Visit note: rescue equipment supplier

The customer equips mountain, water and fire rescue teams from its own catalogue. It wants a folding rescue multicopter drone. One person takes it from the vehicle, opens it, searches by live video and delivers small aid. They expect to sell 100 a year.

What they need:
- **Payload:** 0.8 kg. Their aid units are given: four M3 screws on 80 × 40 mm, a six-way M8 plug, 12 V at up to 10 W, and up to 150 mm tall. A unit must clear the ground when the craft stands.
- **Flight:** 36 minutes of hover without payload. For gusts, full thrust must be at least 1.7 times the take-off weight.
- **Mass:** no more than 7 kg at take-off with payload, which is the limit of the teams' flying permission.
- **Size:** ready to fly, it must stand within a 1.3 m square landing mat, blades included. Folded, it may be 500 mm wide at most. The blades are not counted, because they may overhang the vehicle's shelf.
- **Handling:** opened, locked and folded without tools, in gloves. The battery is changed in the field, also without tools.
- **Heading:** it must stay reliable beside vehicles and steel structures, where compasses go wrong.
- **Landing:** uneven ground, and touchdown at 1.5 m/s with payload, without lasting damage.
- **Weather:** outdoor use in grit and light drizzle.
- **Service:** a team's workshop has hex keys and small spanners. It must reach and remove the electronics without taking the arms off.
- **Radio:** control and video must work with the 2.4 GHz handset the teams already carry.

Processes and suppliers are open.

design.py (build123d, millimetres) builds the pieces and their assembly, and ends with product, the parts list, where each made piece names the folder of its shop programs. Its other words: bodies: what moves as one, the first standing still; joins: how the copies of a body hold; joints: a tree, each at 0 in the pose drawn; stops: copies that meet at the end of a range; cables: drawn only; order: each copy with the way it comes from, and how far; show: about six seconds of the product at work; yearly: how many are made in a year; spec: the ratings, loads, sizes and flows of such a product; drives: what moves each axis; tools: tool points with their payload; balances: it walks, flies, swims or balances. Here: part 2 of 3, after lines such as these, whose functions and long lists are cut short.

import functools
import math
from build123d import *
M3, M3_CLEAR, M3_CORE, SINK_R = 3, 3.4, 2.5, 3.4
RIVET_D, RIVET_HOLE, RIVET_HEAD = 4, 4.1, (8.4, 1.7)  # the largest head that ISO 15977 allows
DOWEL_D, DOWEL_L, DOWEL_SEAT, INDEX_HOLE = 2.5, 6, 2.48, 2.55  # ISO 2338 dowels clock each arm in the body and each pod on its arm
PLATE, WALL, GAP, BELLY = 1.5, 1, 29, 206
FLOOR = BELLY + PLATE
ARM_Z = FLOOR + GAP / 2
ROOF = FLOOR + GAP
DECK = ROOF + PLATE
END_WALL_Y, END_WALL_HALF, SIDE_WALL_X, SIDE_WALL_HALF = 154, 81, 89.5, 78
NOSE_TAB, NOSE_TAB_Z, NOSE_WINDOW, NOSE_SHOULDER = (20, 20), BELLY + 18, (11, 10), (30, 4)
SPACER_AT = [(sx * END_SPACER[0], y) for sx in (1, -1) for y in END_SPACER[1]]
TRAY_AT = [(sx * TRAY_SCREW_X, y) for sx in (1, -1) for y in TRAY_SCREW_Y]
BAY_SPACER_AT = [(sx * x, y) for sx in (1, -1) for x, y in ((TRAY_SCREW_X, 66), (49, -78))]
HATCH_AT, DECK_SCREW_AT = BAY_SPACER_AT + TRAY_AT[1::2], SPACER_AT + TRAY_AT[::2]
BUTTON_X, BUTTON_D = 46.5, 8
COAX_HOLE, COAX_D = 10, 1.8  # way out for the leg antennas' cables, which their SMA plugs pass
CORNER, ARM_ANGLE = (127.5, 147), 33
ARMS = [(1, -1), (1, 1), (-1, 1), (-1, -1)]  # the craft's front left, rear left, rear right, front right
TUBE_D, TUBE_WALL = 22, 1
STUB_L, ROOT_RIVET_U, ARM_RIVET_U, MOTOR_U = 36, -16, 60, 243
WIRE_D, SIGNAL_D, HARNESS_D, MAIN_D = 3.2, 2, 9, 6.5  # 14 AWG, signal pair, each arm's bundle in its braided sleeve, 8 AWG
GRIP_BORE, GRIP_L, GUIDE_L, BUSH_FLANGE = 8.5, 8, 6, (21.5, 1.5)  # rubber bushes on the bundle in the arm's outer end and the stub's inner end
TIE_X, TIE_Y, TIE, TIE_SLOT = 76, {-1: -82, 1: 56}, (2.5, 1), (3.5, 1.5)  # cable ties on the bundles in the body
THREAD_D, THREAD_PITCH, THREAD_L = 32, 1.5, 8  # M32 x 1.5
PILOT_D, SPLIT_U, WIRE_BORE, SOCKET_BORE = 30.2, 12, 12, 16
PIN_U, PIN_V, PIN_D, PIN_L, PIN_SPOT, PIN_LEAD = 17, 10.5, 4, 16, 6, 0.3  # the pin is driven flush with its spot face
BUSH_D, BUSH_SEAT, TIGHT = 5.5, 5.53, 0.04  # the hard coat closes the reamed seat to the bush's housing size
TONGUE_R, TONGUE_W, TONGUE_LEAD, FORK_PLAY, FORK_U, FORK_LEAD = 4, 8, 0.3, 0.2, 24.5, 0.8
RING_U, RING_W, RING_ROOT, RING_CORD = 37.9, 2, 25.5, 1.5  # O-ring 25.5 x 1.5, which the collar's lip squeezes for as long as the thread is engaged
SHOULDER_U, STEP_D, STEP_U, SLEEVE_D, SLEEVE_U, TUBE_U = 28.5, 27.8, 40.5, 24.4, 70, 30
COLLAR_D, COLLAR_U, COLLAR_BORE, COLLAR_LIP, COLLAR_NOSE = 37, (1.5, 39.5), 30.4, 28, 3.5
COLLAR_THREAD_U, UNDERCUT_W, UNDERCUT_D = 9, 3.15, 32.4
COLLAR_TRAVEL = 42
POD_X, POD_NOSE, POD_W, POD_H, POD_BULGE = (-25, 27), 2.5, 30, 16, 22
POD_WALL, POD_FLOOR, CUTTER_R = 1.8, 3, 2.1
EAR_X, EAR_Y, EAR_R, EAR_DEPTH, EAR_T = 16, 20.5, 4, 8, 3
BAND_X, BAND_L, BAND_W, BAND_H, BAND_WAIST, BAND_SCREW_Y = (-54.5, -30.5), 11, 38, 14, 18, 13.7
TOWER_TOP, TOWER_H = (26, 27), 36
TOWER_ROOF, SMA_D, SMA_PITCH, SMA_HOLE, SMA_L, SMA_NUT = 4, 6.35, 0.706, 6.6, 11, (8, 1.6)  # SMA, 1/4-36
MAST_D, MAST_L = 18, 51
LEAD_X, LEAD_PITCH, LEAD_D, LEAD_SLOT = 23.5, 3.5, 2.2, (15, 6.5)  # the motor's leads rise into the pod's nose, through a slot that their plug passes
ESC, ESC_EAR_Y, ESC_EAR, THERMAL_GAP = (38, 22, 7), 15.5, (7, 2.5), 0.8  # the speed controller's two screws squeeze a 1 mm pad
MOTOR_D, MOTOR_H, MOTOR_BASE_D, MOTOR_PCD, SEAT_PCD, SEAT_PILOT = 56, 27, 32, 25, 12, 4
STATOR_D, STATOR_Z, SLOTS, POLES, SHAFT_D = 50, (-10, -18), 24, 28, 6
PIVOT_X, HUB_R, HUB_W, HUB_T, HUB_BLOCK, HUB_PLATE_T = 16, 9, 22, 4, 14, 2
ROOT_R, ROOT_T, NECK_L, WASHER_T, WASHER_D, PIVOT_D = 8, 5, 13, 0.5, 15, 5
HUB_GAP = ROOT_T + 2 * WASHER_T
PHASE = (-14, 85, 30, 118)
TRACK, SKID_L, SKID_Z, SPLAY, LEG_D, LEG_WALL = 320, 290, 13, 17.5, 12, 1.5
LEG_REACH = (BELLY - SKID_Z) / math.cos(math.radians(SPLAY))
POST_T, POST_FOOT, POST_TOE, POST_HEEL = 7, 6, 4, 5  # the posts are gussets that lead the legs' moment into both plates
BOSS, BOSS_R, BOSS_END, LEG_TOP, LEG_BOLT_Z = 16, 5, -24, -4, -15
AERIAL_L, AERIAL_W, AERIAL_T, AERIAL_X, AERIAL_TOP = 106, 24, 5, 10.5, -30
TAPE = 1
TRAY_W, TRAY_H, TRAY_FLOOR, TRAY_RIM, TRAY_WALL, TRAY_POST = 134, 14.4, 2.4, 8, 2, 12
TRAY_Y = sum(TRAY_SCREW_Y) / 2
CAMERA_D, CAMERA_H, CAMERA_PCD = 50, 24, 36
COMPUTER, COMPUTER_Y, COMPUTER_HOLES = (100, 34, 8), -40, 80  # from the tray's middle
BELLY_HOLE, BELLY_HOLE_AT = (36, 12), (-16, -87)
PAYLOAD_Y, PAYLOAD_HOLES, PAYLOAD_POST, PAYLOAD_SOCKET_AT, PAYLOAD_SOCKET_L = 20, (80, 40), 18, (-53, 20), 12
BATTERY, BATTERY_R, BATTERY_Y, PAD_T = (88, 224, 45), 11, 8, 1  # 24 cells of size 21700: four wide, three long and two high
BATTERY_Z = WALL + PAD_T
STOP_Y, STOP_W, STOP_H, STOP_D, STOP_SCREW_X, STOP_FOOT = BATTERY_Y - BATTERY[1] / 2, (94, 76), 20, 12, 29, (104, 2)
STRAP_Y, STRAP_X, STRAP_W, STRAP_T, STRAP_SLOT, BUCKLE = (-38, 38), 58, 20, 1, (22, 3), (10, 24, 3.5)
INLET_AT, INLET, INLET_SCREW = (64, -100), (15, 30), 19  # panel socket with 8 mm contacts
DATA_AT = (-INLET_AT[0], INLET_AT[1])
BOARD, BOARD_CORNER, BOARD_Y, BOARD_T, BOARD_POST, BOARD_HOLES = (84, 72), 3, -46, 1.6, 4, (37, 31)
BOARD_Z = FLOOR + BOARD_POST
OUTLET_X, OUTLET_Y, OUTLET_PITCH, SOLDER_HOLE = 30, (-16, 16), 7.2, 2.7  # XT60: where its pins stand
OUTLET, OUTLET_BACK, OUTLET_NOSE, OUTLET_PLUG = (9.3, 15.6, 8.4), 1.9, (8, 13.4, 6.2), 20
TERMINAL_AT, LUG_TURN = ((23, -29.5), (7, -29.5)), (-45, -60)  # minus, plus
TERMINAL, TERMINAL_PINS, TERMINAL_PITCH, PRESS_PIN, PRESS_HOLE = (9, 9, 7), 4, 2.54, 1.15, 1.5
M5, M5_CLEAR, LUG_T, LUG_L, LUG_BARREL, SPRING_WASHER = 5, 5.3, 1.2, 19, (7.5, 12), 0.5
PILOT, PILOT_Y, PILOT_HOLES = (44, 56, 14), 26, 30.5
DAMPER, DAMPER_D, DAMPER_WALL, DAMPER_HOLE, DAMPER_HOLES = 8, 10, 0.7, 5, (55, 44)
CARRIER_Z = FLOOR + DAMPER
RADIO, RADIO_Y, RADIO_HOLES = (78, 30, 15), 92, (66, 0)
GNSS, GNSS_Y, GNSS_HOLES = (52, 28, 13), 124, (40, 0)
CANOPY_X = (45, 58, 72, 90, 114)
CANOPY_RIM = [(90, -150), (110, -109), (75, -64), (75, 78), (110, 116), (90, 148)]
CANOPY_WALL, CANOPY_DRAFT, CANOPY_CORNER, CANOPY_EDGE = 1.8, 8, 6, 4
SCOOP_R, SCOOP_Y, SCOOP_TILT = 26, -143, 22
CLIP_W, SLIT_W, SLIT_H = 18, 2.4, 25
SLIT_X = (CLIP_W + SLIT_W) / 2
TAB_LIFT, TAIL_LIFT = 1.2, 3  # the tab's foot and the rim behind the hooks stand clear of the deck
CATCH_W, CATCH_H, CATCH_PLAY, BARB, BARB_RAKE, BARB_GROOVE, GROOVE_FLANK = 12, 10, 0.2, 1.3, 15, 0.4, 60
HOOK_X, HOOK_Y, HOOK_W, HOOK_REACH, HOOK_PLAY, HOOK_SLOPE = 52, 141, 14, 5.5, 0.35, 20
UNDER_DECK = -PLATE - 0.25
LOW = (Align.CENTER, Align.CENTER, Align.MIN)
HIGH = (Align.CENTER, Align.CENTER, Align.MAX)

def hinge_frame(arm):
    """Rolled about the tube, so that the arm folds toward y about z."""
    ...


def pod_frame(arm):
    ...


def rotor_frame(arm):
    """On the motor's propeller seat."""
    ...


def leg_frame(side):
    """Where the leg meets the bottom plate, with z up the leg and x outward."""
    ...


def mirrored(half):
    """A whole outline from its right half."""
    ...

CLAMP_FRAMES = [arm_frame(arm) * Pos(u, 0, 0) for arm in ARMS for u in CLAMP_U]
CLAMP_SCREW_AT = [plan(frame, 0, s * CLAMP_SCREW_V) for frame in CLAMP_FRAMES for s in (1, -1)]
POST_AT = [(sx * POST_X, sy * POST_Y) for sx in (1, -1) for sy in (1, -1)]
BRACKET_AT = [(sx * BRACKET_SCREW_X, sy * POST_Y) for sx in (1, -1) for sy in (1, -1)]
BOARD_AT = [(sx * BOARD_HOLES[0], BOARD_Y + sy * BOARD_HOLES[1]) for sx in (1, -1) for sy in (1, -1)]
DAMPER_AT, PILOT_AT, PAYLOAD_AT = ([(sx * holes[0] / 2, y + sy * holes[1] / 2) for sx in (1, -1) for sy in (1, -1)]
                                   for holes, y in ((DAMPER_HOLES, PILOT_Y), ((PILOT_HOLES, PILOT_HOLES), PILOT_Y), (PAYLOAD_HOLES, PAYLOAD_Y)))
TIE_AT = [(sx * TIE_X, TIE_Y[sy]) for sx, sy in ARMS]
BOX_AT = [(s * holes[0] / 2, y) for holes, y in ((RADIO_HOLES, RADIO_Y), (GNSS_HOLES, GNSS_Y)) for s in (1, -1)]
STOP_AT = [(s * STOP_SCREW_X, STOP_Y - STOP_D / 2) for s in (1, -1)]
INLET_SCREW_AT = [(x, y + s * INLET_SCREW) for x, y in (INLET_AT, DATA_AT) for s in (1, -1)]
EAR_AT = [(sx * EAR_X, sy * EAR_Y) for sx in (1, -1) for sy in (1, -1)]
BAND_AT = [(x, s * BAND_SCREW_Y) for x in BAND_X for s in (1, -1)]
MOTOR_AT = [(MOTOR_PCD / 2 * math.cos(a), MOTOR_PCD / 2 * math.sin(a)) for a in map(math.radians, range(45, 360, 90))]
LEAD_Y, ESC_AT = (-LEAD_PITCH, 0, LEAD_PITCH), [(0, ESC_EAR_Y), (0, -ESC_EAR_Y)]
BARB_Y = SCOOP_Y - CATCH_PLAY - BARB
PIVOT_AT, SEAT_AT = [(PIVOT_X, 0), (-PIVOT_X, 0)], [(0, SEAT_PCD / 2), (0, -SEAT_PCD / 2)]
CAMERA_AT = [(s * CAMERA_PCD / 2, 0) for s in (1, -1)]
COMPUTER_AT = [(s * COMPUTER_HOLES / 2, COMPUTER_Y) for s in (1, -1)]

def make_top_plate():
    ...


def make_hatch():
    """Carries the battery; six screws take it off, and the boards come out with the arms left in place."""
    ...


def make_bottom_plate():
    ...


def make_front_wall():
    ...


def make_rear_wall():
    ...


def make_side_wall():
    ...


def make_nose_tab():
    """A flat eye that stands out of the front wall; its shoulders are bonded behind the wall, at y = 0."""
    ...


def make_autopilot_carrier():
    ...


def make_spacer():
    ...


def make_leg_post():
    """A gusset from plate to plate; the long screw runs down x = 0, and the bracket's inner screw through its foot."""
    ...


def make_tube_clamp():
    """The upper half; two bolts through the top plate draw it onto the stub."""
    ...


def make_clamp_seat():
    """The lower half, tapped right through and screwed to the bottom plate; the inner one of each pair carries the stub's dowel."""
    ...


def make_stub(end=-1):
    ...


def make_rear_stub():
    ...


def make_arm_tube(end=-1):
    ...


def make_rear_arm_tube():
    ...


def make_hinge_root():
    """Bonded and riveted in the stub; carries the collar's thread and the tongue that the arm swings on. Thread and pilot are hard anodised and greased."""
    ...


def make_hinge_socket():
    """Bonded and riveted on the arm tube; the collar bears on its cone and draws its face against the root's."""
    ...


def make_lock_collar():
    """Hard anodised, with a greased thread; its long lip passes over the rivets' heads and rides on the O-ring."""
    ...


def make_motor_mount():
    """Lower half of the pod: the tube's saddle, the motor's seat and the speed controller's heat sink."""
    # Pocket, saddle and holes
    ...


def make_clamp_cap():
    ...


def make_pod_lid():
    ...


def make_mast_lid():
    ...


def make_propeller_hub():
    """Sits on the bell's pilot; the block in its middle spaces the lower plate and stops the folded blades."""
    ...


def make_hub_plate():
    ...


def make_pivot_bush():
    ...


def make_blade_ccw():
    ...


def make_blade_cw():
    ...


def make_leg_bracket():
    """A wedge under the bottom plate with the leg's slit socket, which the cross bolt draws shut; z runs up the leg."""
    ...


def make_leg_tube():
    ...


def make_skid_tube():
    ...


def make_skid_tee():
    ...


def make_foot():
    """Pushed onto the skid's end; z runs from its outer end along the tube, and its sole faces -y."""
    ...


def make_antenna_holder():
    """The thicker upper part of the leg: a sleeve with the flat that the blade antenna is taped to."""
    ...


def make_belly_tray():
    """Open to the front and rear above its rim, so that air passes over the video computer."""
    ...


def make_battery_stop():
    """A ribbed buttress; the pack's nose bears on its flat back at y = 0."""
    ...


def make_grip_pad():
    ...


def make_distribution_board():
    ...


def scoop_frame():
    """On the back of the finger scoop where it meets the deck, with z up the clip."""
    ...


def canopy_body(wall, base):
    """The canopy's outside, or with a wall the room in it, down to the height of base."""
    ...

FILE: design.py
def make_canopy():
    """A vacuum formed shell; two slits free the spring tab in its finger scoop, and it tilts open about the line of its hooks."""
    with BuildPart() as canopy:
        add(canopy_body(0, 0))
        add(canopy_body(CANOPY_WALL, -CANOPY_WALL), mode=Mode.SUBTRACT)
        with BuildSketch(Plane(scoop_frame() * Rot(90, 0, 0))):
            with Locations((SLIT_X, 0), (-SLIT_X, 0)):
                SlotOverall(2 * SLIT_H, SLIT_W, rotation=90)
        extrude(amount=6, both=True, mode=Mode.SUBTRACT)
        with Locations((0, SCOOP_Y, 0)):
            Box(2 * SLIT_X, CLIP_W / 2, 2 * TAB_LIFT, mode=Mode.SUBTRACT)
        with Locations((0, HOOK_Y, 0)):
            Box(2 * CANOPY_X[-1], CLIP_W, 2 * TAIL_LIFT, align=(Align.CENTER, Align.MIN, Align.CENTER), mode=Mode.SUBTRACT)
    return canopy.part


def make_canopy_catch():
    """Bonded behind the canopy's spring tab; its tail passes through the deck, and its barb is raked so that a pull draws it further in."""
    tail, lean, tip = 4.2, CATCH_H * math.tan(math.radians(SCOOP_TILT)), BARB_Y - SCOOP_Y
    with BuildPart() as catch:
        with BuildSketch(Plane.YZ):
            Polygon((0, UNDER_DECK + tip * math.tan(math.radians(BARB_RAKE))), (tip, UNDER_DECK), (tip, UNDER_DECK - 0.8), (0.8, UNDER_DECK - 4.4), (2.4, UNDER_DECK - 4.4),
                    (tail, 0), (tail + 0.8 * lean, 0.6 * CATCH_H), (tail + 0.8 * lean, CATCH_H), (lean, CATCH_H), (0, 0), align=None)
        extrude(amount=CATCH_W / 2, both=True)
        with BuildPart(mode=Mode.SUBTRACT):
            with Locations(Rot(-SCOOP_TILT, 0, 0) * Pos(0, -SCOOP_R, 0)):
                Cylinder(SCOOP_R + CANOPY_WALL, 4 * CATCH_H)
            split(bisect_by=Plane.XY)
    return catch.part


def make_canopy_hook():
    """Bonded inside the canopy's tail; its sloping toe reaches under the deck, and slides out when the canopy is tilted far."""
    wall, lean = CANOPY_RIM[-1][1] - CANOPY_WALL - HOOK_Y, math.tan(math.radians(CANOPY_DRAFT))
    toe = UNDER_DECK - HOOK_REACH * math.tan(math.radians(HOOK_SLOPE))
    with BuildPart() as hook:
        with BuildSketch(Plane.YZ):
            Polygon((-3, toe - 1.6), (HOOK_REACH, toe - 1.6), (HOOK_REACH, toe), (0, UNDER_DECK), (0, 0.4), (wall - TAIL_LIFT * lean, TAIL_LIFT),
                    (wall - CATCH_H * lean, CATCH_H), (wall - CATCH_H * lean - 1.6, CATCH_H), (-3, 4), align=None)
        extrude(amount=HOOK_W / 2, both=True)
    return hook.part


# ---------------------------------------------------------------- bought: fasteners

def socket_screw(length, head="cap"):
    """M3 to ISO 4762 (cap), ISO 7380 (button) or ISO 10642 (countersunk)."""
    top, key = {"cap": (3, 2.5), "button": (1.65, 2), "countersunk": (0, 2)}[head]
    heads = {"cap": [(1.5, 0), (2.75, 0), (2.75, 2.7), (2.5, 3)], "button": [(1.5, 0), (2.85, 0), (2.85, 0.25), (2.3, 1.05), (1.3, 1.65)],
             "countersunk": [(1.5, -1.86), (3.36, 0)]}
    with BuildPart() as screw:
        with BuildSketch(Plane.XZ):
            Polygon((0, -length), (1.15, -length), (1.5, 0.36 - length), *heads[head], (0, top), align=None)
        revolve(axis=Axis.Z)
        with BuildSketch(Plane.XY.offset(top)):
            RegularPolygon(key / 2, 6, major_radius=False)
        extrude(amount=-1.65 if head == "cap" else -1.05, mode=Mode.SUBTRACT)
    return screw.part


def make_terminal_screw():
    """ISO 7380 M5 x 8."""
    with BuildPart() as screw:
        with BuildSketch(Plane.XZ):
            Polygon((0, -8), (1.9, -8), (M5 / 2, -7.4), (M5 / 2, 0), (4.75, 0), (4.75, 0.4), (3.9, 1.6), (1.9, 2.75), (0, 2.75), align=None)
        revolve(axis=Axis.Z)
        with BuildSketch(Plane.XY.offset(2.75)):
            RegularPolygon(1.5, 6, major_radius=False)
        extrude(amount=-1.6, mode=Mode.SUBTRACT)
    return screw.part


def make_dowel():
    with BuildPart() as dowel:
        Cylinder(DOWEL_D / 2, DOWEL_L, align=LOW)
        chamfer(dowel.edges().filter_by(GeomType.CIRCLE), 0.25)
    return dowel.part


def hex_nut(d=M3, flats=5.5, height=2.4, insert=0.0):
    with BuildPart() as nut:
        with BuildSketch():
            RegularPolygon(flats / 2, 6, major_radius=False)
        extrude(amount=height)
        if insert:
            Cylinder(2.55, height + insert, align=LOW)
        Hole(d / 2)
    return nut.part


def ring(bore, outside, length, align=LOW):
    with BuildPart() as part:
        Cylinder(outside / 2, length, align=align)
        Hole(bore / 2)
    return part.part


def make_rivet():
    """ISO 15977 blind rivet, 4 mm, as set; z = 0 under its head."""
    rim, crown = RIVET_HEAD[0] / 2, RIVET_HEAD[1]
    with BuildPart() as rivet:
        with BuildSketch(Plane.XZ):
            Polygon((1, -4.6), (2.2, -4.6), (2.7, -3.6), (2.7, -2.7), (RIVET_D / 2, -2.7), (RIVET_D / 2, 0), (rim, 0), (rim, 0.3), (2.8, crown - 0.6), (1, crown - 0.1), align=None)
        revolve(axis=Axis.Z)
    return rivet.part


def make_hinge_pin():
    """ISO 8750 coiled pin: it springs out against fork and bush, and its friction keeps a folded arm where it is put."""
    with BuildPart() as pin:
        Cylinder((PIN_D + TIGHT) / 2, PIN_L, align=LOW)
        chamfer(pin.edges().filter_by(GeomType.CIRCLE), 0.3)
        Hole(1.2)
    return pin.part


def make_hinge_bush():
    with BuildPart() as bush:
        Cylinder((BUSH_D + TIGHT) / 2, TONGUE_W)
        Hole(PIN_D / 2)
        chamfer(bush.edges().filter_by(GeomType.CIRCLE), 0.25)
    return bush.part


def make_grommet(bore, hole, wall, lip, stretch=0):
    """Slit, so that it goes round a cable that is already laid; it sits in a wall from z = 0 up, with a lip on each side. Stretched, it lines a slot."""
    with BuildPart() as grommet:
        for d, z, height, mode in ((hole + 0.2, 0, wall, Mode.ADD), (hole + 2 * lip, -0.6, 0.6, Mode.ADD), (hole + 2 * lip, wall, 0.6, Mode.ADD), (bore, -0.6, wall + 1.2, Mode.SUBTRACT)):
            with BuildSketch(Plane.XY.offset(z)):
                SlotCenterToCenter(stretch, d) if stretch else Circle(d / 2)
            extrude(amount=height, mode=mode)
    return grommet.part


def tube_bush(bore, length):
    """Its flange bears on the tube's end at z = 0."""
    with BuildPart() as bush:
        Cylinder(TUBE_D / 2 - TUBE_WALL + 0.1, length, align=HIGH)
        chamfer(bush.edges().group_by(Axis.Z)[0], 0.8)
        Cylinder(BUSH_FLANGE[0] / 2, BUSH_FLANGE[1], align=LOW)
        Hole(bore / 2)
    return bush.part


def make_harness_bush():
    """Squeezes the bundle, so that no pull from the hinge reaches the speed controller."""
    return tube_bush(GRIP_BORE, GRIP_L)


def make_stub_bush():
    """Keeps the bundle off the stub's edge as the fold draws it through."""
    return tube_bush(WIRE_BORE, GUIDE_L)


def make_cable_tie():
    """Round an arm's bundle and through the bottom plate; z = 0 on the floor."""
    width, height = 2 * WIRE_D, PLATE + WIRE_D + SIGNAL_D
    with BuildPart() as tie:
        with BuildSketch(Plane.XZ), Locations((0, height / 2 - PLATE)):
            RectangleRounded(width + 2 * TIE[1], height + 2 * TIE[1], TIE[1])
            Rectangle(width, height, mode=Mode.SUBTRACT)
        extrude(amount=TIE[0] / 2, both=True)
        with Locations((0, 0, height - PLATE)):
            Box(4.5, 4.5, 3.5, align=LOW)
    return tie.part


def make_o_ring():
    with BuildPart() as seal:
        Torus((RING_ROOT + RING_CORD) / 2, RING_CORD / 2)
    return seal.part


# ---------------------------------------------------------------- bought: motor, z = 0 on its mounting face

def make_motor_base():
    with BuildPart() as base:
        with BuildSketch(Plane.XZ):
            Polygon((5, 0), (5, -2.5), (6.5, -2.5), (6.5, -7.5), (5, -7.5), (5, -14), (6.5, -14), (6.5, -19), (8.5, -19),
                    (8.5, STATOR_Z[0]), (10, STATOR_Z[0]), (MOTOR_BASE_D / 2, -6), (MOTOR_BASE_D / 2, 0), align=None)
        revolve(axis=Axis.Z)
        with PolarLocations(MOTOR_BASE_D / 2 + 2, 4):
            Cylinder(5.5, 20, mode=Mode.SUBTRACT)
        with Locations(*MOTOR_AT):
            Hole(M3 / 2, 5.5)
    return base.part


def make_motor_stator():
    """The laminated core on its spoked carrier."""
    with BuildPart() as stator:
        with BuildSketch(Plane.XY.offset(STATOR_Z[0])):
            Circle(STATOR_D / 2)
            Circle(STATOR_D / 2 - 1.2, mode=Mode.SUBTRACT)
            with PolarLocations(STATOR_D / 2, SLOTS, 180 / SLOTS):
                Rectangle(4, 1.4, mode=Mode.SUBTRACT)
            with PolarLocations(20, SLOTS):
                Rectangle(8.4, 2)
            Circle(16.5)
            with PolarLocations(12, 6):
                Circle(2.6, mode=Mode.SUBTRACT)
            Circle(8.5, mode=Mode.SUBTRACT)
        extrude(amount=STATOR_Z[1] - STATOR_Z[0])
    return stator.part


def make_motor_winding():
    """A copper coil on each tooth, linked by the ring of end turns."""
    middle, stack = sum(STATOR_Z) / 2, STATOR_Z[0] - STATOR_Z[1]
    with BuildPart() as coil:
        with BuildSketch(Plane.YZ.offset(17)), Locations((0, middle)):
            SlotOverall(stack + 5.4, 4.2, rotation=90)
            Rectangle(2, stack, mode=Mode.SUBTRACT)
        extrude(amount=6.6)
    with BuildPart() as winding:
        with PolarLocations(0, SLOTS):
            add(coil.part)
        with BuildSketch(Plane.XY.offset(STATOR_Z[0] + 0.3)):
            Circle(19)
            Circle(16, mode=Mode.SUBTRACT)
        extrude(amount=1.6)
    return winding.part


def make_motor_bell():
    """Steel ring with its magnets, six spokes, the propeller seat and the shaft."""
    rim = MOTOR_D / 2
    with BuildPart() as bell:
        with BuildSketch(Plane.XZ):
            Polygon((rim - 1, -9.8), (rim, -9.8), (rim, -21), (rim - 1.5, -23), (11, -26), (10, -MOTOR_H), (SEAT_PILOT / 2 - 0.02, -MOTOR_H),
                    (SEAT_PILOT / 2 - 0.02, -MOTOR_H - 4), (0, -MOTOR_H - 4), (0, -0.8), (4, -0.8), (4, -2.4), (SHAFT_D / 2, -2.4), (SHAFT_D / 2, -19),
                    (4, -19), (4, -20), (9, -20), (11, -23.5), (rim - 2.5, -21.3), (rim - 1, -20), align=None)
        revolve(axis=Axis.Z)
        with BuildSketch(Plane.XY.offset(-20.5)):
            with PolarLocations(20.5, 6):
                Trapezoid(23, 17, 60, rotation=90)
            Circle(rim + 2, mode=Mode.INTERSECT)
        extrude(amount=-8, mode=Mode.SUBTRACT)
        with BuildSketch(Plane.XY.offset(STATOR_Z[0])):
            with PolarLocations(STATOR_D / 2 + 1.3, POLES):
                Rectangle(1.9, 4.6)
        extrude(amount=STATOR_Z[1] - STATOR_Z[0])
        with Locations(*[Pos(x, y, -MOTOR_H) * Rot(180, 0, 0) for x, y in SEAT_AT]):
            Hole(M3 / 2, 6.5)
    return bell.part


# ---------------------------------------------------------------- bought: electrics

ESC_Z, ESC_SOCKETS, PHASE_X, PHASE_PLUG = POD_FLOOR - POD_H + THERMAL_GAP, (-7, 14, 9), 10, (13.4, 5.4, 5)
INLET_DEPTH, INLET_RISE, PLUG_H, PLUG_GRIP = 13, 10, 10, 0.04


def block(size, corner=2.0):
    with BuildPart() as part:
        with BuildSketch():
            RectangleRounded(*size[:2], corner)
        extrude(amount=size[2])
    return part.part


def cased_unit(size, holes, ports, fins=0):
    """A unit in its own case, tapped M3 from below; ports are its keyed sockets: place, turn about z, width."""
    with BuildPart() as unit:
        add(block(size))
        chamfer(unit.edges().group_by(Axis.Z)[-1], 0.6)
        for (x, y), turn, width in ports:
            with Locations(Pos(x, y, size[2] / 2) * Rot(0, 0, turn)):
                Box(3, width, 4.4)
        if fins:
            with Locations((0, 0, size[2])), GridLocations(size[0] / (fins + 2), 0, fins, 1):
                Box(2.5, size[1], 4, mode=Mode.SUBTRACT)
        for x, y in holes:
            with Locations(Pos(x, y, 0) * Rot(180, 0, 0)):
                Hole(M3 / 2, 6)
    return unit.part


PILOT_TAPS = [(x, y - PILOT_Y) for x, y in PILOT_AT]
RADIO_TAPS, GNSS_TAPS = ([(s * holes[0] / 2, 0) for s in (1, -1)] for holes in (RADIO_HOLES, GNSS_HOLES))
COMPUTER_TAPS = [(x, 0) for x, _ in COMPUTER_AT]


def phase_outline(inset=0.0):
    """MR30: three poles in a row, keyed by one square end."""
    length, width = (size - 2 * inset for size in PHASE_PLUG[:2])
    with BuildSketch() as outline:
        SlotOverall(length, width, rotation=90)
        Rectangle(width, length / 2, align=(Align.CENTER, Align.MIN))
    return outline.sketch


def make_speed_controller():
    """On its heat spreader, with two feet; the supply's and the signal's sockets face the tube, the motor's faces up."""
    x, width, height = ESC_SOCKETS
    with BuildPart() as esc:
        add(block(ESC, 1.5))
        with BuildSketch(Plane.XY.offset(-THERMAL_GAP)):
            SlotCenterToCenter(2 * ESC_EAR_Y, ESC_EAR[0], rotation=90)
            Rectangle(ESC[0], ESC[1] - 1, mode=Mode.SUBTRACT)
        extrude(amount=ESC_EAR[1])
        with Locations((x, 0, ESC[2])):
            Box(10, width, height, align=(Align.MIN, Align.CENTER, Align.MIN))
        extrude(Pos(PHASE_X, 0, ESC[2]) * phase_outline(), PHASE_PLUG[2])
        extrude(Pos(PHASE_X, 0, ESC[2]) * phase_outline(0.8), PHASE_PLUG[2], mode=Mode.SUBTRACT)
        with Locations(*ESC_AT):
            Hole(M3_CLEAR / 2)
    return esc.part


def make_phase_plug():
    """On the motor's three leads; z = 0 on the socket's mouth."""
    with BuildPart() as plug:
        extrude(phase_outline(), PHASE_PLUG[2])
        extrude(phase_outline(0.8 - PLUG_GRIP / 2), 0.5 - PHASE_PLUG[2])
    return plug.part


def make_flight_controller():
    x, y = PILOT[0] / 2, PILOT[1] / 2
    return cased_unit(PILOT, PILOT_TAPS, [*[((s * x, k * 14), 0, 7) for s in (1, -1) for k in (1, 0, -1)], *[((k, s * y), 90, 7) for s in (1, -1) for k in (-17, -8, 8, 17)]])


def make_radio():
    y = RADIO[1] / 2
    return cased_unit(RADIO, RADIO_TAPS, [((k, -y), 90, 6) for k in (-35, -28, -8, 0, 35)], fins=10)


def make_gnss_receiver():
    x = GNSS[0] / 2
    return cased_unit(GNSS, GNSS_TAPS, [((x, 0), 0, 5), ((-x, 0), 0, 5), ((x, -9), 0, 6)])


def make_video_computer():
    return cased_unit(COMPUTER, COMPUTER_TAPS, [((k, COMPUTER[1] / 2), 90, 7) for k in (-24, -8, 20)], fins=14)


def make_camera():
    """Dome camera between the two cheeks of its yoke, hanging from z = 0."""
    r, neck = CAMERA_D / 2, CAMERA_D / 2 - 6
    with BuildPart() as camera:
        with BuildSketch(Plane.XZ):
            with BuildLine():
                Polyline((0, -CAMERA_H), (0, 0), (neck, 0), (neck, -9), (r - 2, -13))
                ThreePointArc((r - 2, -13), (13, -21), (0, -CAMERA_H))
            make_face()
        revolve(axis=Axis.Z)
        with BuildSketch(Plane.XZ):
            Polygon(*mirrored([(neck + 0.5, -9), (r, 0)]), align=None)
        extrude(amount=7, both=True)
        with Locations((0, 0, -5)):
            Cylinder(2.5, CAMERA_D - 2, rotation=(0, 90, 0))  # the pivot's screws
        with Locations(Pos(0, 0, 4.5) * Rot(-35, 0, 0) * Pos(0, 0, -28) * Rot(180, 0, 0)):
            Cylinder(6, 4, align=(Align.CENTER, Align.CENTER, Align.MIN), mode=Mode.SUBTRACT)
        Box(7, 5, TRAY_FLOOR + 4, align=LOW)
        with Locations(*CAMERA_AT):
            Hole(M3 / 2, 6)
    return camera.part


def make_damper():
    """Hollow silicone ball with a grooved neck at each end; z = 0 on the floor."""
    neck, lip, bore, middle = DAMPER_HOLE / 2 + 0.1, DAMPER_HOLE / 2 + 1, 1.5, DAMPER / 2
    end = [(lip, 0), (neck, 0), (neck, -PLATE), (lip, -PLATE), (lip - 0.6, -PLATE - 1.2), (bore, -PLATE - 1.2), (bore, DAMPER_WALL), (lip - 0.4, DAMPER_WALL)]
    other = [(r, DAMPER - z) for r, z in end]
    with BuildPart() as damper:
        with BuildSketch(Plane.XZ):
            with BuildLine():
                Polyline(*end)
                Polyline(*other)
                ThreePointArc(end[0], (DAMPER_D / 2, middle), other[0])
                ThreePointArc(end[-1], (DAMPER_D / 2 - DAMPER_WALL, middle), other[-1])
            make_face()
        revolve(axis=Axis.Z)
    return damper.part


def make_payload_socket():
    """Panel socket, M8 x 0.75 behind its flange; z = 0 on the panel's face."""
    with BuildPart() as socket:
        Cylinder(BUTTON_D / 2, PAYLOAD_SOCKET_L, align=HIGH)
        Cylinder(5.5, 2, align=LOW)
        Cylinder(BUTTON_D / 2, 8, align=LOW)
        with Locations((0, 0, 8)):
            Hole(3, 5)
    return socket.part


def make_mast():
    """Helical satellite antenna with an SMA plug, 1/4-36."""
    with BuildPart() as mast:
        Cylinder(MAST_D / 2, MAST_L, align=LOW)
        fillet(mast.edges().group_by(Axis.Z)[-1], 1)
        with Locations(Rot(180, 0, 0)):
            CounterBoreHole(SMA_D / 2, 5.5, 2, 8)
    return mast.part


def make_mast_jack():
    """SMA bulkhead jack, 1/4-36; z = 0 under the lid's roof."""
    with BuildPart() as jack:
        with BuildSketch():
            RegularPolygon(4, 6, major_radius=False)
        extrude(amount=-2)
        Cylinder(SMA_D / 2, SMA_L, align=LOW)
        Cylinder(2, 7, align=HIGH)
    return jack.part


def make_leg_antenna():
    with BuildPart() as antenna:
        with BuildSketch():
            RectangleRounded(AERIAL_T, AERIAL_W, 2)
        extrude(amount=-AERIAL_L)
        chamfer(antenna.edges().group_by(Axis.Z)[-1], 1)
    return antenna.part


def make_button():
    """Lit push button, M8 x 0.75; z = 0 on the panel's face."""
    with BuildPart() as button:
        Cylinder(BUTTON_D / 2, 14, align=HIGH)
        Cylinder(5, 1.2, align=LOW)
        chamfer(button.edges().group_by(Axis.Z)[-1], 0.6)
        Cylinder(3, 1.8, align=LOW)
    return button.part


def make_battery():
    with BuildPart() as pack:
        Box(*BATTERY, align=LOW)
        fillet(pack.edges().filter_by(Axis.Y), BATTERY_R)
    return pack.part


def make_strap():
    """Hook-and-loop strap with its buckle, drawn tight over the pack and under the deck; z = 0 on the deck."""
    top, inner = BATTERY_Z + BATTERY[2], STRAP_X - STRAP_SLOT[1] / 2 + 0.2
    shoulder, foot = Vector(BATTERY[0] / 2 - BATTERY_R, top - BATTERY_R), Vector(inner, 0.5)
    rise = math.atan2(foot.Y - shoulder.Y, foot.X - shoulder.X) + math.acos(BATTERY_R / (foot - shoulder).length)
    corner = Vector(shoulder.X + BATTERY_R * math.tan(math.pi / 4 - rise / 2), top)
    with BuildSketch() as loop:
        Polygon(*mirrored([(inner, -PLATE), (foot.X, foot.Y), (corner.X, top)]), align=None)
        fillet(loop.vertices().group_by(Axis.Y)[-1], BATTERY_R)
    with BuildPart() as strap:
        with BuildSketch(Plane.XZ):
            add(loop.sketch)
            offset(amount=STRAP_T, kind=Kind.ARC)
            add(loop.sketch, mode=Mode.SUBTRACT)
            with Locations((0, top + STRAP_T)):
                Rectangle(56, STRAP_T, align=(Align.CENTER, Align.MIN))  # the overlap that closes it
        extrude(amount=STRAP_W / 2, both=True)
        with Locations(Pos((foot.X + corner.X) / 2, 0, (foot.Y + top) / 2) * Rot(0, 90 - math.degrees(rise), 0)):
            Box(*BUCKLE, align=LOW)
            with Locations((0, 0, BUCKLE[2])):
                Box(BUCKLE[0] - 4, STRAP_W, BUCKLE[2] - STRAP_T, align=HIGH, mode=Mode.SUBTRACT)
    return strap.part


def make_deck_socket():
    """Keyed panel socket; its flange lies under the top plate at z = 0."""
    with BuildPart() as inlet:
        with BuildSketch(Plane.XY.offset(-INLET_DEPTH)):
            RectangleRounded(*INLET, 1.5)
        extrude(amount=INLET_DEPTH + PLATE + INLET_RISE)
        with BuildSketch():
            SlotCenterToCenter(2 * INLET_SCREW, 8, rotation=90)
        extrude(amount=-4)
        with Locations((0, 0, PLATE + INLET_RISE)):
            Box(INLET[0] - 2.4, INLET[1] - 2.4, 8, align=HIGH, mode=Mode.SUBTRACT)
        with Locations((0, INLET_SCREW, 0), (0, -INLET_SCREW, 0)):
            Hole(M3 / 2, 4)
    return inlet.part


def make_battery_plug():
    """Angled plug; z = 0 on the socket's mouth."""
    with BuildPart() as plug:
        add(block((*INLET, PLUG_H), 1.5))
        chamfer(plug.edges().group_by(Axis.Z)[-1], 1)
        Box(INLET[0] - 2.4 + PLUG_GRIP, INLET[1] - 2.4, 7.5, align=HIGH)
    return plug.part

def outlet_nose(inset=0.0):
    """The XT60's keyed section, seen along x."""
    with BuildSketch(Plane.YZ.offset(OUTLET[0] - OUTLET_BACK)) as nose:
        with Locations((0, OUTLET[2] / 2)):
            Rectangle(OUTLET_NOSE[1] - 2 * inset, OUTLET_NOSE[2] - 2 * inset)
        chamfer(nose.vertices().group_by(Axis.X)[0], 1.8)
    return nose.sketch


def make_motor_outlet():
    """XT60 board socket, lying; its pins stand at x = 0 and its nose points to +x."""
    with BuildPart() as outlet:
        with Locations((-OUTLET_BACK, 0, 0)):
            Box(*OUTLET, align=(Align.MIN, Align.CENTER, Align.MIN))
        extrude(outlet_nose(), OUTLET_NOSE[0])
        with GridLocations(0, OUTLET_PITCH, 1, 2):
            Cylinder(SOLDER_HOLE / 2 - 0.2, BOARD_T + 1, align=HIGH)
    return outlet.part


def make_motor_plug():
    with BuildPart() as plug:
        with Locations((OUTLET[0] - OUTLET_BACK, 0, OUTLET[2] / 2)):
            Box(OUTLET_PLUG, OUTLET[1], OUTLET[2] - 0.4, align=(Align.MIN, Align.CENTER, Align.CENTER))
        extrude(outlet_nose(PLUG_GRIP / 2), OUTLET_NOSE[0] + 0.3, mode=Mode.SUBTRACT)
    return plug.part


def make_power_terminal():
    """Tapped M5 from the top; the corners of its square pins are pressed into the board's plated holes."""
    with BuildPart() as terminal:
        add(block(TERMINAL, 0.5))
        Hole(M5 / 2)
        with GridLocations(TERMINAL_PITCH, TERMINAL_PITCH, TERMINAL_PINS, TERMINAL_PINS):
            Box(PRESS_PIN, PRESS_PIN, BOARD_T + 1, align=HIGH)
    return terminal.part


def make_cable_lug():
    """Ring lug, crimped on its wire and sleeved; the barrel points to +x."""
    barrel, length = LUG_BARREL
    with BuildPart() as lug:
        with BuildSketch():
            Circle(M5)
            Rectangle(LUG_L - length + 1, barrel - 1, align=(Align.MIN, Align.CENTER))
            Circle(M5_CLEAR / 2, mode=Mode.SUBTRACT)
        extrude(amount=LUG_T)
        with Locations((LUG_L - length / 2, 0, barrel / 2 - 0.3)):
            Cylinder(barrel / 2, length, rotation=(0, 90, 0))
    return lug.part


# ---------------------------------------------------------------- places

FLIP = Rot(180, 0, 0)
HINGES, PODS, ROTORS = ([frame(arm) for arm in ARMS] for frame in (hinge_frame, pod_frame, rotor_frame))
MAST_PODS, PLAIN_PODS = [PODS[1], PODS[2]], [PODS[0], PODS[3]]
REAR_HINGES, FRONT_HINGES = [HINGES[1], HINGES[2]], [HINGES[0], HINGES[3]]
MOTORS = [pod * Pos(0, 0, -POD_H) for pod in PODS]
SPIN = [-1, 1, -1, 1]  # seen from above; diagonal rotors turn alike
PIVOTS = [rotor * Rot(0, 0, turn) * Pos(PIVOT_X, 0, -HUB_T - WASHER_T - ROOT_T / 2) for rotor in ROTORS for turn in (0, 180)]
LEGS = [leg_frame(side) for side in (1, -1)]
SIDE_WALLS = [Rot(0, 0, turn) * Pos(0, WALL / 2 - SIDE_WALL_X, ARM_Z) * Rot(90, 0, 0) for turn in (90, -90)]
TRAY = Pos(0, TRAY_Y, BELLY - TRAY_H)
COMPUTER_PLACE = TRAY * Pos(0, COMPUTER_Y, TRAY_FLOOR)
BOARD_TOP = Pos(0, BOARD_Y, BOARD_Z + BOARD_T)
OUTLETS = [BOARD_TOP * Pos(sx * OUTLET_X, OUTLET_Y[sy > 0], 0) * Rot(0, 0, 0 if sx > 0 else 180) for sx, sy in ARMS]
LUGS = [BOARD_TOP * Pos(x, y, TERMINAL[2]) * Rot(0, 0, turn) for (x, y), turn in zip(TERMINAL_AT, LUG_TURN)]
POSTS = [Pos(x, y, FLOOR) * Rot(0, 0, 0 if x > 0 else 180) for x, y in POST_AT]
PAYLOAD_SOCKET = Pos(*PAYLOAD_SOCKET_AT, BELLY) * FLIP
BUTTON = Pos(BUTTON_X, -END_WALL_Y - WALL / 2, ARM_Z) * Rot(90, 0, 0)
JACK_Z = TOWER_H - TOWER_ROOF


def from_above(points, z):
    return [Pos(x, y, z) for x, y in points]


def from_below(points, z):
    return [Pos(x, y, z) * FLIP for x, y in points]


def within(frames, places):
    return [frame * place for frame in frames for place in places]


def rivets(u, diameter):
    return within(HINGES, [Pos(u, s * diameter / 2, 0) * Rot(-s * 90, 0, 0) for s in (1, -1)])


if __name__ == "__main__":
    side_wall, spacer, leg_post, tube_clamp, clamp_seat = make_side_wall(), make_spacer(), make_leg_post(), make_tube_clamp(), make_clamp_seat()
    stub, rear_stub, arm_tube, rear_arm_tube = make_stub(), make_rear_stub(), make_arm_tube(), make_rear_arm_tube()
    hinge_root, hinge_socket, lock_collar, battery_stop = make_hinge_root(), make_hinge_socket(), make_lock_collar(), make_battery_stop()
    motor_mount, clamp_cap, pod_lid, mast_lid = make_motor_mount(), make_clamp_cap(), make_pod_lid(), make_mast_lid()
    hub, hub_plate, pivot_bush, blade_ccw, blade_cw = make_propeller_hub(), make_hub_plate(), make_pivot_bush(), make_blade_ccw(), make_blade_cw()
    leg_bracket, leg_tube, skid_tube, skid_tee, foot = make_leg_bracket(), make_leg_tube(), make_skid_tube(), make_skid_tee(), make_foot()
    antenna_holder, leg_antenna, antenna_tape = make_antenna_holder(), make_leg_antenna(), block((AERIAL_L - 10, AERIAL_W - 8, TAPE))
    motor_base, motor_stator, motor_winding, motor_bell = make_motor_base(), make_motor_stator(), make_motor_winding(), make_motor_bell()
    motor_bearing, speed_controller, phase_plug = ring(SHAFT_D, 13, 5), make_speed_controller(), make_phase_plug()
    thermal_pad, cable_tie, dowel = block((ESC[0] - 2, ESC[1] - 2, THERMAL_GAP)), make_cable_tie(), make_dowel()
    harness_bush, stub_bush = make_harness_bush(), make_stub_bush()
    lead_grommet, coax_grommet = make_grommet(LEAD_D, LEAD_SLOT[1], POD_FLOOR, 0.6, LEAD_SLOT[0] - LEAD_SLOT[1]), make_grommet(COAX_D, COAX_HOLE, WALL, 1)
    belly_grommet = make_grommet(BELLY_HOLE[1] - 2, BELLY_HOLE[1], PLATE, 1, BELLY_HOLE[0] - BELLY_HOLE[1])
    rivet, hinge_pin, hinge_bush, o_ring = make_rivet(), make_hinge_pin(), make_hinge_bush(), make_o_ring()
    blade_washer, board_post, insert, damper = ring(PIVOT_D, WASHER_D, WASHER_T), ring(3.2, 6, BOARD_POST), ring(M3, 4, 4, HIGH), make_damper()
    mast, mast_jack, strap, deck_socket, battery_plug = make_mast(), make_mast_jack(), make_strap(), make_deck_socket(), make_battery_plug()
    motor_outlet, motor_plug, power_terminal, canopy_hook = make_motor_outlet(), make_motor_plug(), make_power_terminal(), make_canopy_hook()
    cable_lug, terminal_washer, terminal_screw = make_cable_lug(), ring(M5_CLEAR, 2 * M5, SPRING_WASHER), make_terminal_screw()
    screw_8, screw_10, screw_16, screw_22, screw_35, screw_40 = (socket_screw(length) for length in (8, 10, 16, 22, 35, 40))
    button_6, button_8, button_12, button_14, button_16, button_22 = (socket_screw(length, "button") for length in (6, 8, 12, 14, 16, 22))
    motor_screw, lock_nut, jack_nut = socket_screw(8, "countersunk"), hex_nut(insert=1.6), hex_nut(SMA_D, *SMA_NUT)
    panel_nut, payload_post = hex_nut(BUTTON_D, 13, 4), hex_nut(height=PAYLOAD_POST)

    assembly = Compound(children=[
        Pos(0, 0, BELLY) * make_bottom_plate(),  # Bottom plate-1
        Pos(0, 0, ROOF) * make_top_plate(),  # Top plate-1
        Pos(0, WALL / 2 - END_WALL_Y, ARM_Z) * Rot(90, 0, 0) * make_front_wall(),  # Front wall-1
        Pos(0, WALL / 2 + END_WALL_Y, ARM_Z) * Rot(90, 0, 0) * make_rear_wall(),  # Rear wall-1
        Pos(0, WALL / 2 - END_WALL_Y, NOSE_TAB_Z - PLATE / 2) * make_nose_tab(),  # Nose tab-1
        *[place * side_wall for place in SIDE_WALLS],  # Side wall
        *[place * coax_grommet for place in SIDE_WALLS],  # Coax grommet
        *[place * spacer for place in from_above(SPACER_AT + BAY_SPACER_AT + TRAY_AT, FLOOR)],  # Spacer
        *[place * leg_post for place in POSTS],  # Leg post
        *[frame * FLIP * clamp_seat for frame in CLAMP_FRAMES],  # Clamp seat
        *[place * button_8 for place in from_below(CLAMP_SCREW_AT, BELLY)],  # Seat screw
        *[frame * Pos(0, 0, -GAP / 2) * dowel for frame in CLAMP_FRAMES[1::2]],  # Stub dowel
        *[frame * tube_clamp for frame in CLAMP_FRAMES],  # Tube clamp
        *[place * screw_22 for place in from_above(CLAMP_SCREW_AT, DECK)],  # Clamp bolt
        *[place * screw_8 for place in from_above(DECK_SCREW_AT, DECK) + from_below(SPACER_AT + BAY_SPACER_AT, BELLY)],  # Plate screw
        *[hinge * stub for hinge in FRONT_HINGES],  # Stub
        *[hinge * rear_stub for hinge in REAR_HINGES],  # Rear stub
        *[hinge * Pos(-STUB_L, 0, 0) * Rot(0, -90, 0) * stub_bush for hinge in HINGES],  # Stub bush
        *[hinge * hinge_root for hinge in HINGES],  # Hinge root
        *[hinge * Pos(PIN_U, PIN_V, 0) * hinge_bush for hinge in HINGES],  # Hinge bush
        *[hinge * Pos(PIN_U, PIN_V, -PIN_L / 2) * hinge_pin for hinge in HINGES],  # Hinge pin
        *[hinge * hinge_socket for hinge in HINGES],  # Hinge socket
        *[hinge * Pos(RING_U, 0, 0) * Rot(0, 90, 0) * o_ring for hinge in HINGES],  # Collar O-ring
        *[hinge * lock_collar for hinge in HINGES],  # Lock collar
        *[hinge * arm_tube for hinge in FRONT_HINGES],  # Arm tube
        *[hinge * rear_arm_tube for hinge in REAR_HINGES],  # Rear arm tube
        *[pod * Pos(POD_X[0], 0, 0) * Rot(0, 90, 0) * harness_bush for pod in PODS],  # Harness bush
        *[place * rivet for place in rivets(ROOT_RIVET_U, TUBE_D)],  # Root rivet
        *[place * rivet for place in rivets(ARM_RIVET_U, SLEEVE_D)],  # Arm rivet
        *[pod * motor_mount for pod in PODS],  # Motor mount
        *[pod * Pos(BAND_X[0], 0, -BAND_H) * dowel for pod in PODS],  # Pod dowel
        *[pod * clamp_cap for pod in PODS],  # Clamp cap
        *[place * screw_35 for place in within(PODS, from_above(BAND_AT, BAND_H))],  # Cap bolt
        *[pod * pod_lid for pod in PLAIN_PODS],  # Pod lid
        *[pod * mast_lid for pod in MAST_PODS],  # Mast lid
        *[place * screw_8 for place in within(PODS, from_above(EAR_AT, EAR_T))],  # Lid screw
        *[pod * Pos(0, 0, JACK_Z) * mast_jack for pod in MAST_PODS],  # Mast jack
        *[pod * Pos(0, 0, TOWER_H) * jack_nut for pod in MAST_PODS],  # Jack nut
        *[pod * Pos(0, 0, TOWER_H) * mast for pod in MAST_PODS],  # Mast antenna
        *[motor * Pos(LEAD_X, 0, 0) * Rot(0, 0, 90) * lead_grommet for motor in MOTORS],  # Lead grommet
        *[pod * Pos(0, 0, ESC_Z - THERMAL_GAP) * thermal_pad for pod in PODS],  # Thermal pad
        *[pod * Pos(0, 0, ESC_Z) * speed_controller for pod in PODS],  # Speed controller
        *[place * button_6 for place in within(MOTORS, from_above(ESC_AT, POD_FLOOR + ESC_EAR[1]))],  # Controller screw
        *[pod * Pos(PHASE_X, 0, ESC_Z + ESC[2] + PHASE_PLUG[2]) * phase_plug for pod in PODS],  # Phase plug
        *[place * motor_screw for place in within(MOTORS, from_above(MOTOR_AT, POD_FLOOR))],  # Motor screw
        *[motor * motor_base for motor in MOTORS],  # Motor base
        *[motor * motor_stator for motor in MOTORS],  # Motor stator
        *[motor * motor_winding for motor in MOTORS],  # Motor winding
        *[place * motor_bearing for place in within(MOTORS, [Pos(0, 0, -7.5), Pos(0, 0, -19)])],  # Motor bearing
        *[rotor * Pos(0, 0, MOTOR_H) * motor_bell for rotor in ROTORS],  # Motor bell
        *[rotor * hub for rotor in ROTORS],  # Propeller hub
        *[rotor * Pos(0, 0, -HUB_T - HUB_GAP) * hub_plate for rotor in ROTORS],  # Hub plate
        *[pivot * pivot_bush for pivot in PIVOTS],  # Pivot bush
        *[place * blade_washer for place in within(PIVOTS, [Pos(0, 0, ROOT_T / 2), Pos(0, 0, -ROOT_T / 2 - WASHER_T)])],  # Blade washer
        *[pivot * blade_ccw for k, pivot in enumerate(PIVOTS) if SPIN[k // 2] > 0],  # Blade CCW
        *[pivot * blade_cw for k, pivot in enumerate(PIVOTS) if SPIN[k // 2] < 0],  # Blade CW
        *[place * button_12 for place in within(ROTORS, from_below(PIVOT_AT, -HUB_T - HUB_GAP - HUB_PLATE_T))],  # Pivot screw
        *[place * button_16 for place in within(ROTORS, from_below(SEAT_AT, -HUB_T - HUB_GAP - HUB_PLATE_T))],  # Hub screw
        *[leg * leg_bracket for leg in LEGS],  # Leg bracket
        *[place * screw_16 for place in from_above(BRACKET_AT, FLOOR + POST_FOOT)],  # Bracket screw
        *[place * screw_40 for place in from_above(POST_AT, DECK)],  # Post screw
        *[leg * leg_tube for leg in LEGS],  # Leg tube
        *[leg * Pos(0, -BOSS / 2, LEG_BOLT_Z) * Rot(90, 0, 0) * screw_22 for leg in LEGS],  # Leg bolt
        *[leg * Pos(0, BOSS / 2, LEG_BOLT_Z) * Rot(-90, 0, 0) * lock_nut for leg in LEGS],  # Leg nut
        *[leg * Pos(0, 0, -LEG_REACH) * skid_tee for leg in LEGS],  # Skid tee
        *[leg * Pos(0, 0, -LEG_REACH) * skid_tube for leg in LEGS],  # Skid tube
        *[Pos(s * TRACK / 2, 0, SKID_Z) * Rot(0, 0, turn) * Pos(0, SKID_L / 2, 0) * Rot(90, 0, 0) * foot for s in (1, -1) for turn in (0, 180)],  # Foot
        *[leg * antenna_holder for leg in LEGS],  # Antenna holder
        *[leg * Pos(AERIAL_X, 0, AERIAL_TOP - AERIAL_L / 2) * Rot(0, 90, 0) * antenna_tape for leg in LEGS],  # Antenna tape
        *[leg * Pos(AERIAL_X + TAPE + AERIAL_T / 2, 0, AERIAL_TOP) * leg_antenna for leg in LEGS],  # Leg antenna
        TRAY * make_belly_tray(),  # Belly tray-1
        *[place * button_22 for place in from_below(TRAY_AT, BELLY - TRAY_H)],  # Tray screw
        TRAY * make_camera(),  # Camera-1
        COMPUTER_PLACE * make_video_computer(),  # Video computer-1
        *[place * button_6 for place in within([TRAY], from_above(CAMERA_AT, TRAY_FLOOR) + from_below(COMPUTER_AT, 0))],  # Payload screw
        Pos(*BELLY_HOLE_AT, BELLY) * belly_grommet,  # Belly grommet-1
        *[place * payload_post for place in from_below(PAYLOAD_AT, BELLY)],  # Payload post
        *[place * button_8 for place in from_above(PAYLOAD_AT, FLOOR)],  # Station screw
        PAYLOAD_SOCKET * make_payload_socket(),  # Payload socket-1
        Pos(*PAYLOAD_SOCKET_AT, FLOOR) * panel_nut,  # Socket nut-1
        Pos(0, BOARD_Y, BOARD_Z) * make_distribution_board(),  # Distribution board-1
        *[place * board_post for place in from_above(BOARD_AT, FLOOR)],  # Board post
        *[place * button_14 for place in from_below(BOARD_AT, BELLY)],  # Board screw
        *[place * lock_nut for place in from_above(BOARD_AT, BOARD_Z + BOARD_T)],  # Board nut
        *[outlet * motor_outlet for outlet in OUTLETS],  # Motor outlet
        *[outlet * motor_plug for outlet in OUTLETS],  # Motor plug
        *[BOARD_TOP * Pos(x, y, 0) * power_terminal for x, y in TERMINAL_AT],  # Power terminal
        *[lug * cable_lug for lug in LUGS],  # Cable lug
        *[lug * Pos(0, 0, LUG_T) * terminal_washer for lug in LUGS],  # Terminal washer
        *[lug * Pos(0, 0, LUG_T + SPRING_WASHER) * terminal_screw for lug in LUGS],  # Terminal screw
        *[place * cable_tie for place in from_above(TIE_AT, FLOOR)],  # Cable tie
        Pos(0, PILOT_Y, CARRIER_Z) * make_autopilot_carrier(),  # Autopilot carrier-1
        Pos(0, PILOT_Y, CARRIER_Z + PLATE) * make_flight_controller(),  # Flight controller-1
        *[place * damper for place in from_above(DAMPER_AT, FLOOR)],  # Damper
        Pos(0, RADIO_Y, FLOOR) * make_radio(),  # Radio-1
        Pos(0, GNSS_Y, FLOOR) * make_gnss_receiver(),  # Satellite receiver-1
        *[place * button_6 for place in from_below(PILOT_AT, CARRIER_Z) + from_below(BOX_AT, BELLY)],  # Avionics screw
        BUTTON * make_button(),  # Safety button-1
        BUTTON * Pos(0, 0, -WALL) * FLIP * panel_nut,  # Button nut-1
        Pos(*INLET_AT, ROOF) * deck_socket,  # Power socket-1
        Pos(*DATA_AT, ROOF) * deck_socket,  # Data socket-1
        *[place * button_6 for place in from_above(INLET_SCREW_AT, DECK) + from_below(STOP_AT, ROOF)],  # Deck screw
        Pos(0, STOP_Y, DECK) * battery_stop,  # Battery stop-1
        *[place * insert for place in from_below(STOP_AT, DECK)],  # Insert
        Pos(0, 0, DECK) * make_hatch(),  # Hatch-1
        *[place * screw_10 for place in from_above(HATCH_AT, DECK + WALL)],  # Hatch screw
        Pos(0, BATTERY_Y, DECK + WALL) * make_grip_pad(),  # Grip pad-1
        Pos(0, BATTERY_Y, DECK + BATTERY_Z) * make_battery(),  # Battery-1
        *[Pos(0, y, DECK) * strap for y in STRAP_Y],  # Battery strap
        Pos(*INLET_AT, DECK + INLET_RISE) * battery_plug,  # Power plug-1
        Pos(*DATA_AT, DECK + INLET_RISE) * battery_plug,  # Data plug-1
        Pos(0, 0, DECK) * make_canopy(),  # Canopy-1
        Pos(0, SCOOP_Y, DECK) * make_canopy_catch(),  # Canopy catch-1
        *[Pos(s * HOOK_X, HOOK_Y, DECK) * canopy_hook for s in (1, -1)],  # Canopy hook
    ])


# ---------------------------------------------------------------- the product

def of(name, k, each=1):
    """The copies of a piece that belong to the k-th arm, leg or pivot."""
    return [f"{name}-{k * each + i + 1}" for i in range(each)]


def one(name, k):
    return f"{name}-{k + 1}"


def copies(name, first, last):
    return [f"{name}-{i}" for i in range(first, last + 1)]


def spot(frame, *xyz):
    return [round(v, 3) for v in (frame * Pos(*xyz)).position]


def way(frame, *xyz):
    return [round(v, 5) for v in ((frame * Pos(*xyz)).position - frame.position).normalized()]


def put(names, source=(0, 0, 1), travel=40):
    return {"put": [names] if isinstance(names, str) else names, "from": list(source), "travel": travel}


def made(name, material, finish, **more):
    return {name: {"folder": name.lower().replace(" ", "_"), "material": material, "finish": finish, **more}}


def tapped(points, z0, z1):
    return [{"male": False, "d": M3, "pitch": 0.5, "from": [x, y, z0], "to": [x, y, z1]} for x, y in points]


def panel_thread(length):
    return [{"male": True, "d": BUTTON_D, "pitch": 0.75, "from": [0, 0, 0], "to": [0, 0, -length]}]


def collar_thread(male, u0, u1):
    return [{"male": male, "d": THREAD_D, "pitch": THREAD_PITCH, "from": [u0, 0, 0], "to": [u1, 0, 0]}]


def sma_thread(male, z0, z1):
    return [{"male": male, "d": SMA_D, "pitch": SMA_PITCH, "from": [0, 0, z0], "to": [0, 0, z1]}]


UP, DOWN = (0, 0, 1), (0, 0, -1)
ARM_NAMES = ["front left", "rear left", "rear right", "front right"]
LIDS, STUBS, TUBES = ([f"{front}-1", f"{rear}-1", f"{rear}-2", f"{front}-2"] for front, rear in (("Pod lid", "Mast lid"), ("Stub", "Rear stub"), ("Arm tube", "Rear arm tube")))
BLADES = [f"Blade {'CCW' if SPIN[k // 2] > 0 else 'CW'}-{k // 4 * 2 + k % 2 + 1}" for k in range(8)]
MOTOR = "brushless outrunner motor 5008, 340 rpm/V, 22.2 V, 35 A"
PROPELLER = "folding propeller 18.4 x 7 in, carbon-filled, balanced, with its hub, sold in pairs of both hands"
BLACK, GRAPHITE, PRINTED, SIGNAL_RED = "#17171a anodised", "#232427 anodised", "#2a2933 plastic", "#fa3c38 plastic"
TUBE_GREY = "#2b2c2f anodised"
ALLOY, STRONG_ALLOY = "aluminium 6061-T6", "aluminium 7075-T6"
UNLOCKED = COLLAR_TRAVEL / THREAD_PITCH * 360
STOW, PACKED = {-1: 235, 1: 200}, {-1: 113, 1: 122}  # front and rear: where the folded blades point, and how far the arms fold for the case


def motor_unit(k):
    return [one("Motor base", k), one("Motor stator", k), one("Motor winding", k), *of("Motor bearing", k, 2)]


def stowed(k):
    """The rotor's turn, and its blades' swing, that lay both blades side by side, at STOW's angle to the arm."""
    sx, sy = ARMS[k]
    heading = sy * (ARM_ANGLE if sx > 0 else 180 - ARM_ANGLE) - STOW[sy] * sx * sy
    name = ARM_NAMES[k]
    return {f"{name} rotor": (heading - 90 - PHASE[k]) * SPIN[k] % 360, f"{name} blade 1": 90, f"{name} blade 2": -90}


STOWED = {joint: value for k in range(4) for joint, value in stowed(k).items()}

pieces = {
    **made("Bottom plate", STRONG_ALLOY, GRAPHITE), **made("Top plate", STRONG_ALLOY, GRAPHITE), **made("Front wall", STRONG_ALLOY, GRAPHITE),
    **made("Rear wall", STRONG_ALLOY, GRAPHITE), **made("Side wall", STRONG_ALLOY, GRAPHITE), **made("Hatch", STRONG_ALLOY, GRAPHITE),
    **made("Nose tab", STRONG_ALLOY, GRAPHITE), **made("Autopilot carrier", STRONG_ALLOY, GRAPHITE),
    **made("Spacer", ALLOY, BLACK), **made("Leg post", ALLOY, BLACK), **made("Tube clamp", ALLOY, BLACK), **made("Clamp seat", ALLOY, BLACK),
    **made("Stub", ALLOY, TUBE_GREY), **made("Rear stub", ALLOY, TUBE_GREY), **made("Arm tube", ALLOY, TUBE_GREY), **made("Rear arm tube", ALLOY, TUBE_GREY),
    **made("Hinge root", STRONG_ALLOY, BLACK, threads=collar_thread(True, 0, THREAD_L)), **made("Hinge socket", ALLOY, BLACK),
    **made("Lock collar", ALLOY, BLACK, threads=collar_thread(False, COLLAR_U[0], COLLAR_THREAD_U)),
    **made("Motor mount", ALLOY, BLACK), **made("Clamp cap", ALLOY, BLACK),
    **made("Pod lid", "ASA", PRINTED), **made("Mast lid", "ASA", PRINTED),
    **made("Leg bracket", ALLOY, BLACK), **made("Leg tube", STRONG_ALLOY, BLACK), **made("Skid tube", STRONG_ALLOY, BLACK),
    **made("Skid tee", "ASA", "black plastic"), **made("Foot", "rubber EPDM", "black rubber"), **made("Antenna holder", "ASA", "black plastic"),
    **made("Belly tray", "ASA", PRINTED), **made("Battery stop", "ASA", PRINTED), **made("Grip pad", "rubber CR", "black rubber"),
    **made("Canopy", "ASA", SIGNAL_RED), **made("Canopy catch", "ASA", SIGNAL_RED), **made("Canopy hook", "ASA", SIGNAL_RED),
    **made("Distribution board", "FR4", "green"),
    **{name: {"bought": size, "material": "stainless steel 304", "finish": "#1d1e21 steel"} for name, size in {
        "Clamp bolt": "ISO4762 M3x22", "Cap bolt": "ISO4762 M3x35", "Plate screw": "ISO4762 M3x8", "Lid screw": "ISO4762 M3x8",
        "Bracket screw": "ISO4762 M3x16", "Hatch screw": "ISO4762 M3x10", "Post screw": "ISO4762 M3x40", "Leg bolt": "ISO4762 M3x22", "Motor screw": "ISO10642 M3x8",
        "Hub screw": "ISO7380 M3x16", "Tray screw": "ISO7380 M3x22", "Payload screw": "ISO7380 M3x6", "Seat screw": "ISO7380 M3x8", "Station screw": "ISO7380 M3x8",
        "Board screw": "ISO7380 M3x14", "Avionics screw": "ISO7380 M3x6", "Deck screw": "ISO7380 M3x6", "Controller screw": "ISO7380 M3x6",
        "Terminal screw": "ISO7380 M5x8", "Terminal washer": "DIN137 M5", "Stub dowel": "ISO2338 2.5x6", "Pod dowel": "ISO2338 2.5x6",
        "Leg nut": "ISO10511 M3", "Board nut": "ISO10511 M3", "Button nut": "ISO4035 M8x0.75", "Socket nut": "ISO4035 M8x0.75"}.items()},
    "Insert": {"bought": "INSERT M3x4"},
    "Hinge pin": {"bought": "coiled spring pin ISO 8750 4 x 16", "finish": "stainless steel", "material": "stainless spring steel 301", "grams": 1},
    "Collar O-ring": {"bought": "ORING 25.5x1.5", "material": "rubber NBR"},
    "Hinge bush": {"bought": "wrapped bronze plain bush 4 x 5.5 x 8", "material": "phosphor bronze", "finish": "bronze", "grams": 0.8},
    **{name: {"bought": "blind rivet ISO 15977 4 x 6", "material": "aluminium 5052-H32", "finish": "aluminium", "grams": 0.4, "set": True} for name in ("Root rivet", "Arm rivet")},
    "Propeller hub": {"bought": PROPELLER, "material": STRONG_ALLOY, "finish": BLACK, "grams": 14},
    "Hub plate": {"bought": PROPELLER, "material": STRONG_ALLOY, "finish": BLACK, "grams": 5},
    "Pivot bush": {"bought": PROPELLER, "material": "stainless steel 303", "finish": "stainless steel", "grams": 0.6},
    "Pivot screw": {"bought": PROPELLER, "material": "stainless steel 304", "finish": "#1d1e21 steel", "grams": 0.9},
    "Blade washer": {"bought": PROPELLER, "material": "PTFE", "finish": "black plastic", "grams": 0.2},
    **{name: {"bought": PROPELLER, "finish": "#2c2c30 plastic", "grams": 16} for name in ("Blade CCW", "Blade CW")},
    "Lead grommet": {"bought": "slit oval rubber grommet for a slot 15 x 6.5 in a 3 mm wall", "material": "rubber CR", "finish": "black rubber", "grams": 0.4},
    "Coax grommet": {"bought": "slit rubber grommet 1.8 x 10 x 1", "material": "rubber CR", "finish": "black rubber", "grams": 0.3},
    "Belly grommet": {"bought": "oval rubber grommet for a slot 36 x 12 in a 1.5 mm wall", "material": "rubber CR", "finish": "black rubber", "grams": 0.5},
    "Harness bush": {"bought": "slit rubber cable bush 8.5 x 20 x 8 with flange", "material": "rubber CR", "finish": "black rubber", "grams": 3},
    "Stub bush": {"bought": "rubber cable bush 12 x 20 x 6 with flange", "material": "rubber CR", "finish": "black rubber", "grams": 2},
    "Cable tie": {"bought": "nylon cable tie 2.5 x 100", "material": "PA6", "finish": "black plastic", "grams": 0.2},
    "Payload post": {"bought": "hexagon standoff M3 x 18, tapped through", "material": ALLOY, "finish": BLACK, "grams": 1, "threads": tapped([(0, 0)], 0, PAYLOAD_POST)},
    "Payload socket": {"bought": "sealed 6-way M8 panel socket 1.5 A", "material": "brass C360", "finish": "nickel", "grams": 5, "threads": panel_thread(10)},
    "Board post": {"bought": "nylon spacer 3.2 x 6 x 4", "material": "PA6", "finish": "white plastic", "grams": 0.1},
    "Motor base": {"bought": MOTOR, "material": ALLOY, "finish": BLACK, "grams": 17, "threads": tapped(MOTOR_AT, 0, -5.5)},
    "Motor stator": {"bought": MOTOR, "material": "electrical steel M270-35A", "finish": "blackened steel", "grams": 38},
    "Motor winding": {"bought": MOTOR, "material": "copper", "finish": "copper", "grams": 28},
    "Motor bearing": {"bought": MOTOR, "material": "bearing steel 100Cr6", "finish": "steel", "grams": 2.7},
    "Motor bell": {"bought": MOTOR, "material": ALLOY, "finish": BLACK, "grams": 47, "threads": tapped(SEAT_AT, -MOTOR_H, 6.5 - MOTOR_H)},
    "Speed controller": {"bought": "brushless speed controller 6S 22.2 V 40 A with current limit, set to 30 A, coated", "finish": "#30343c plastic", "grams": 24},
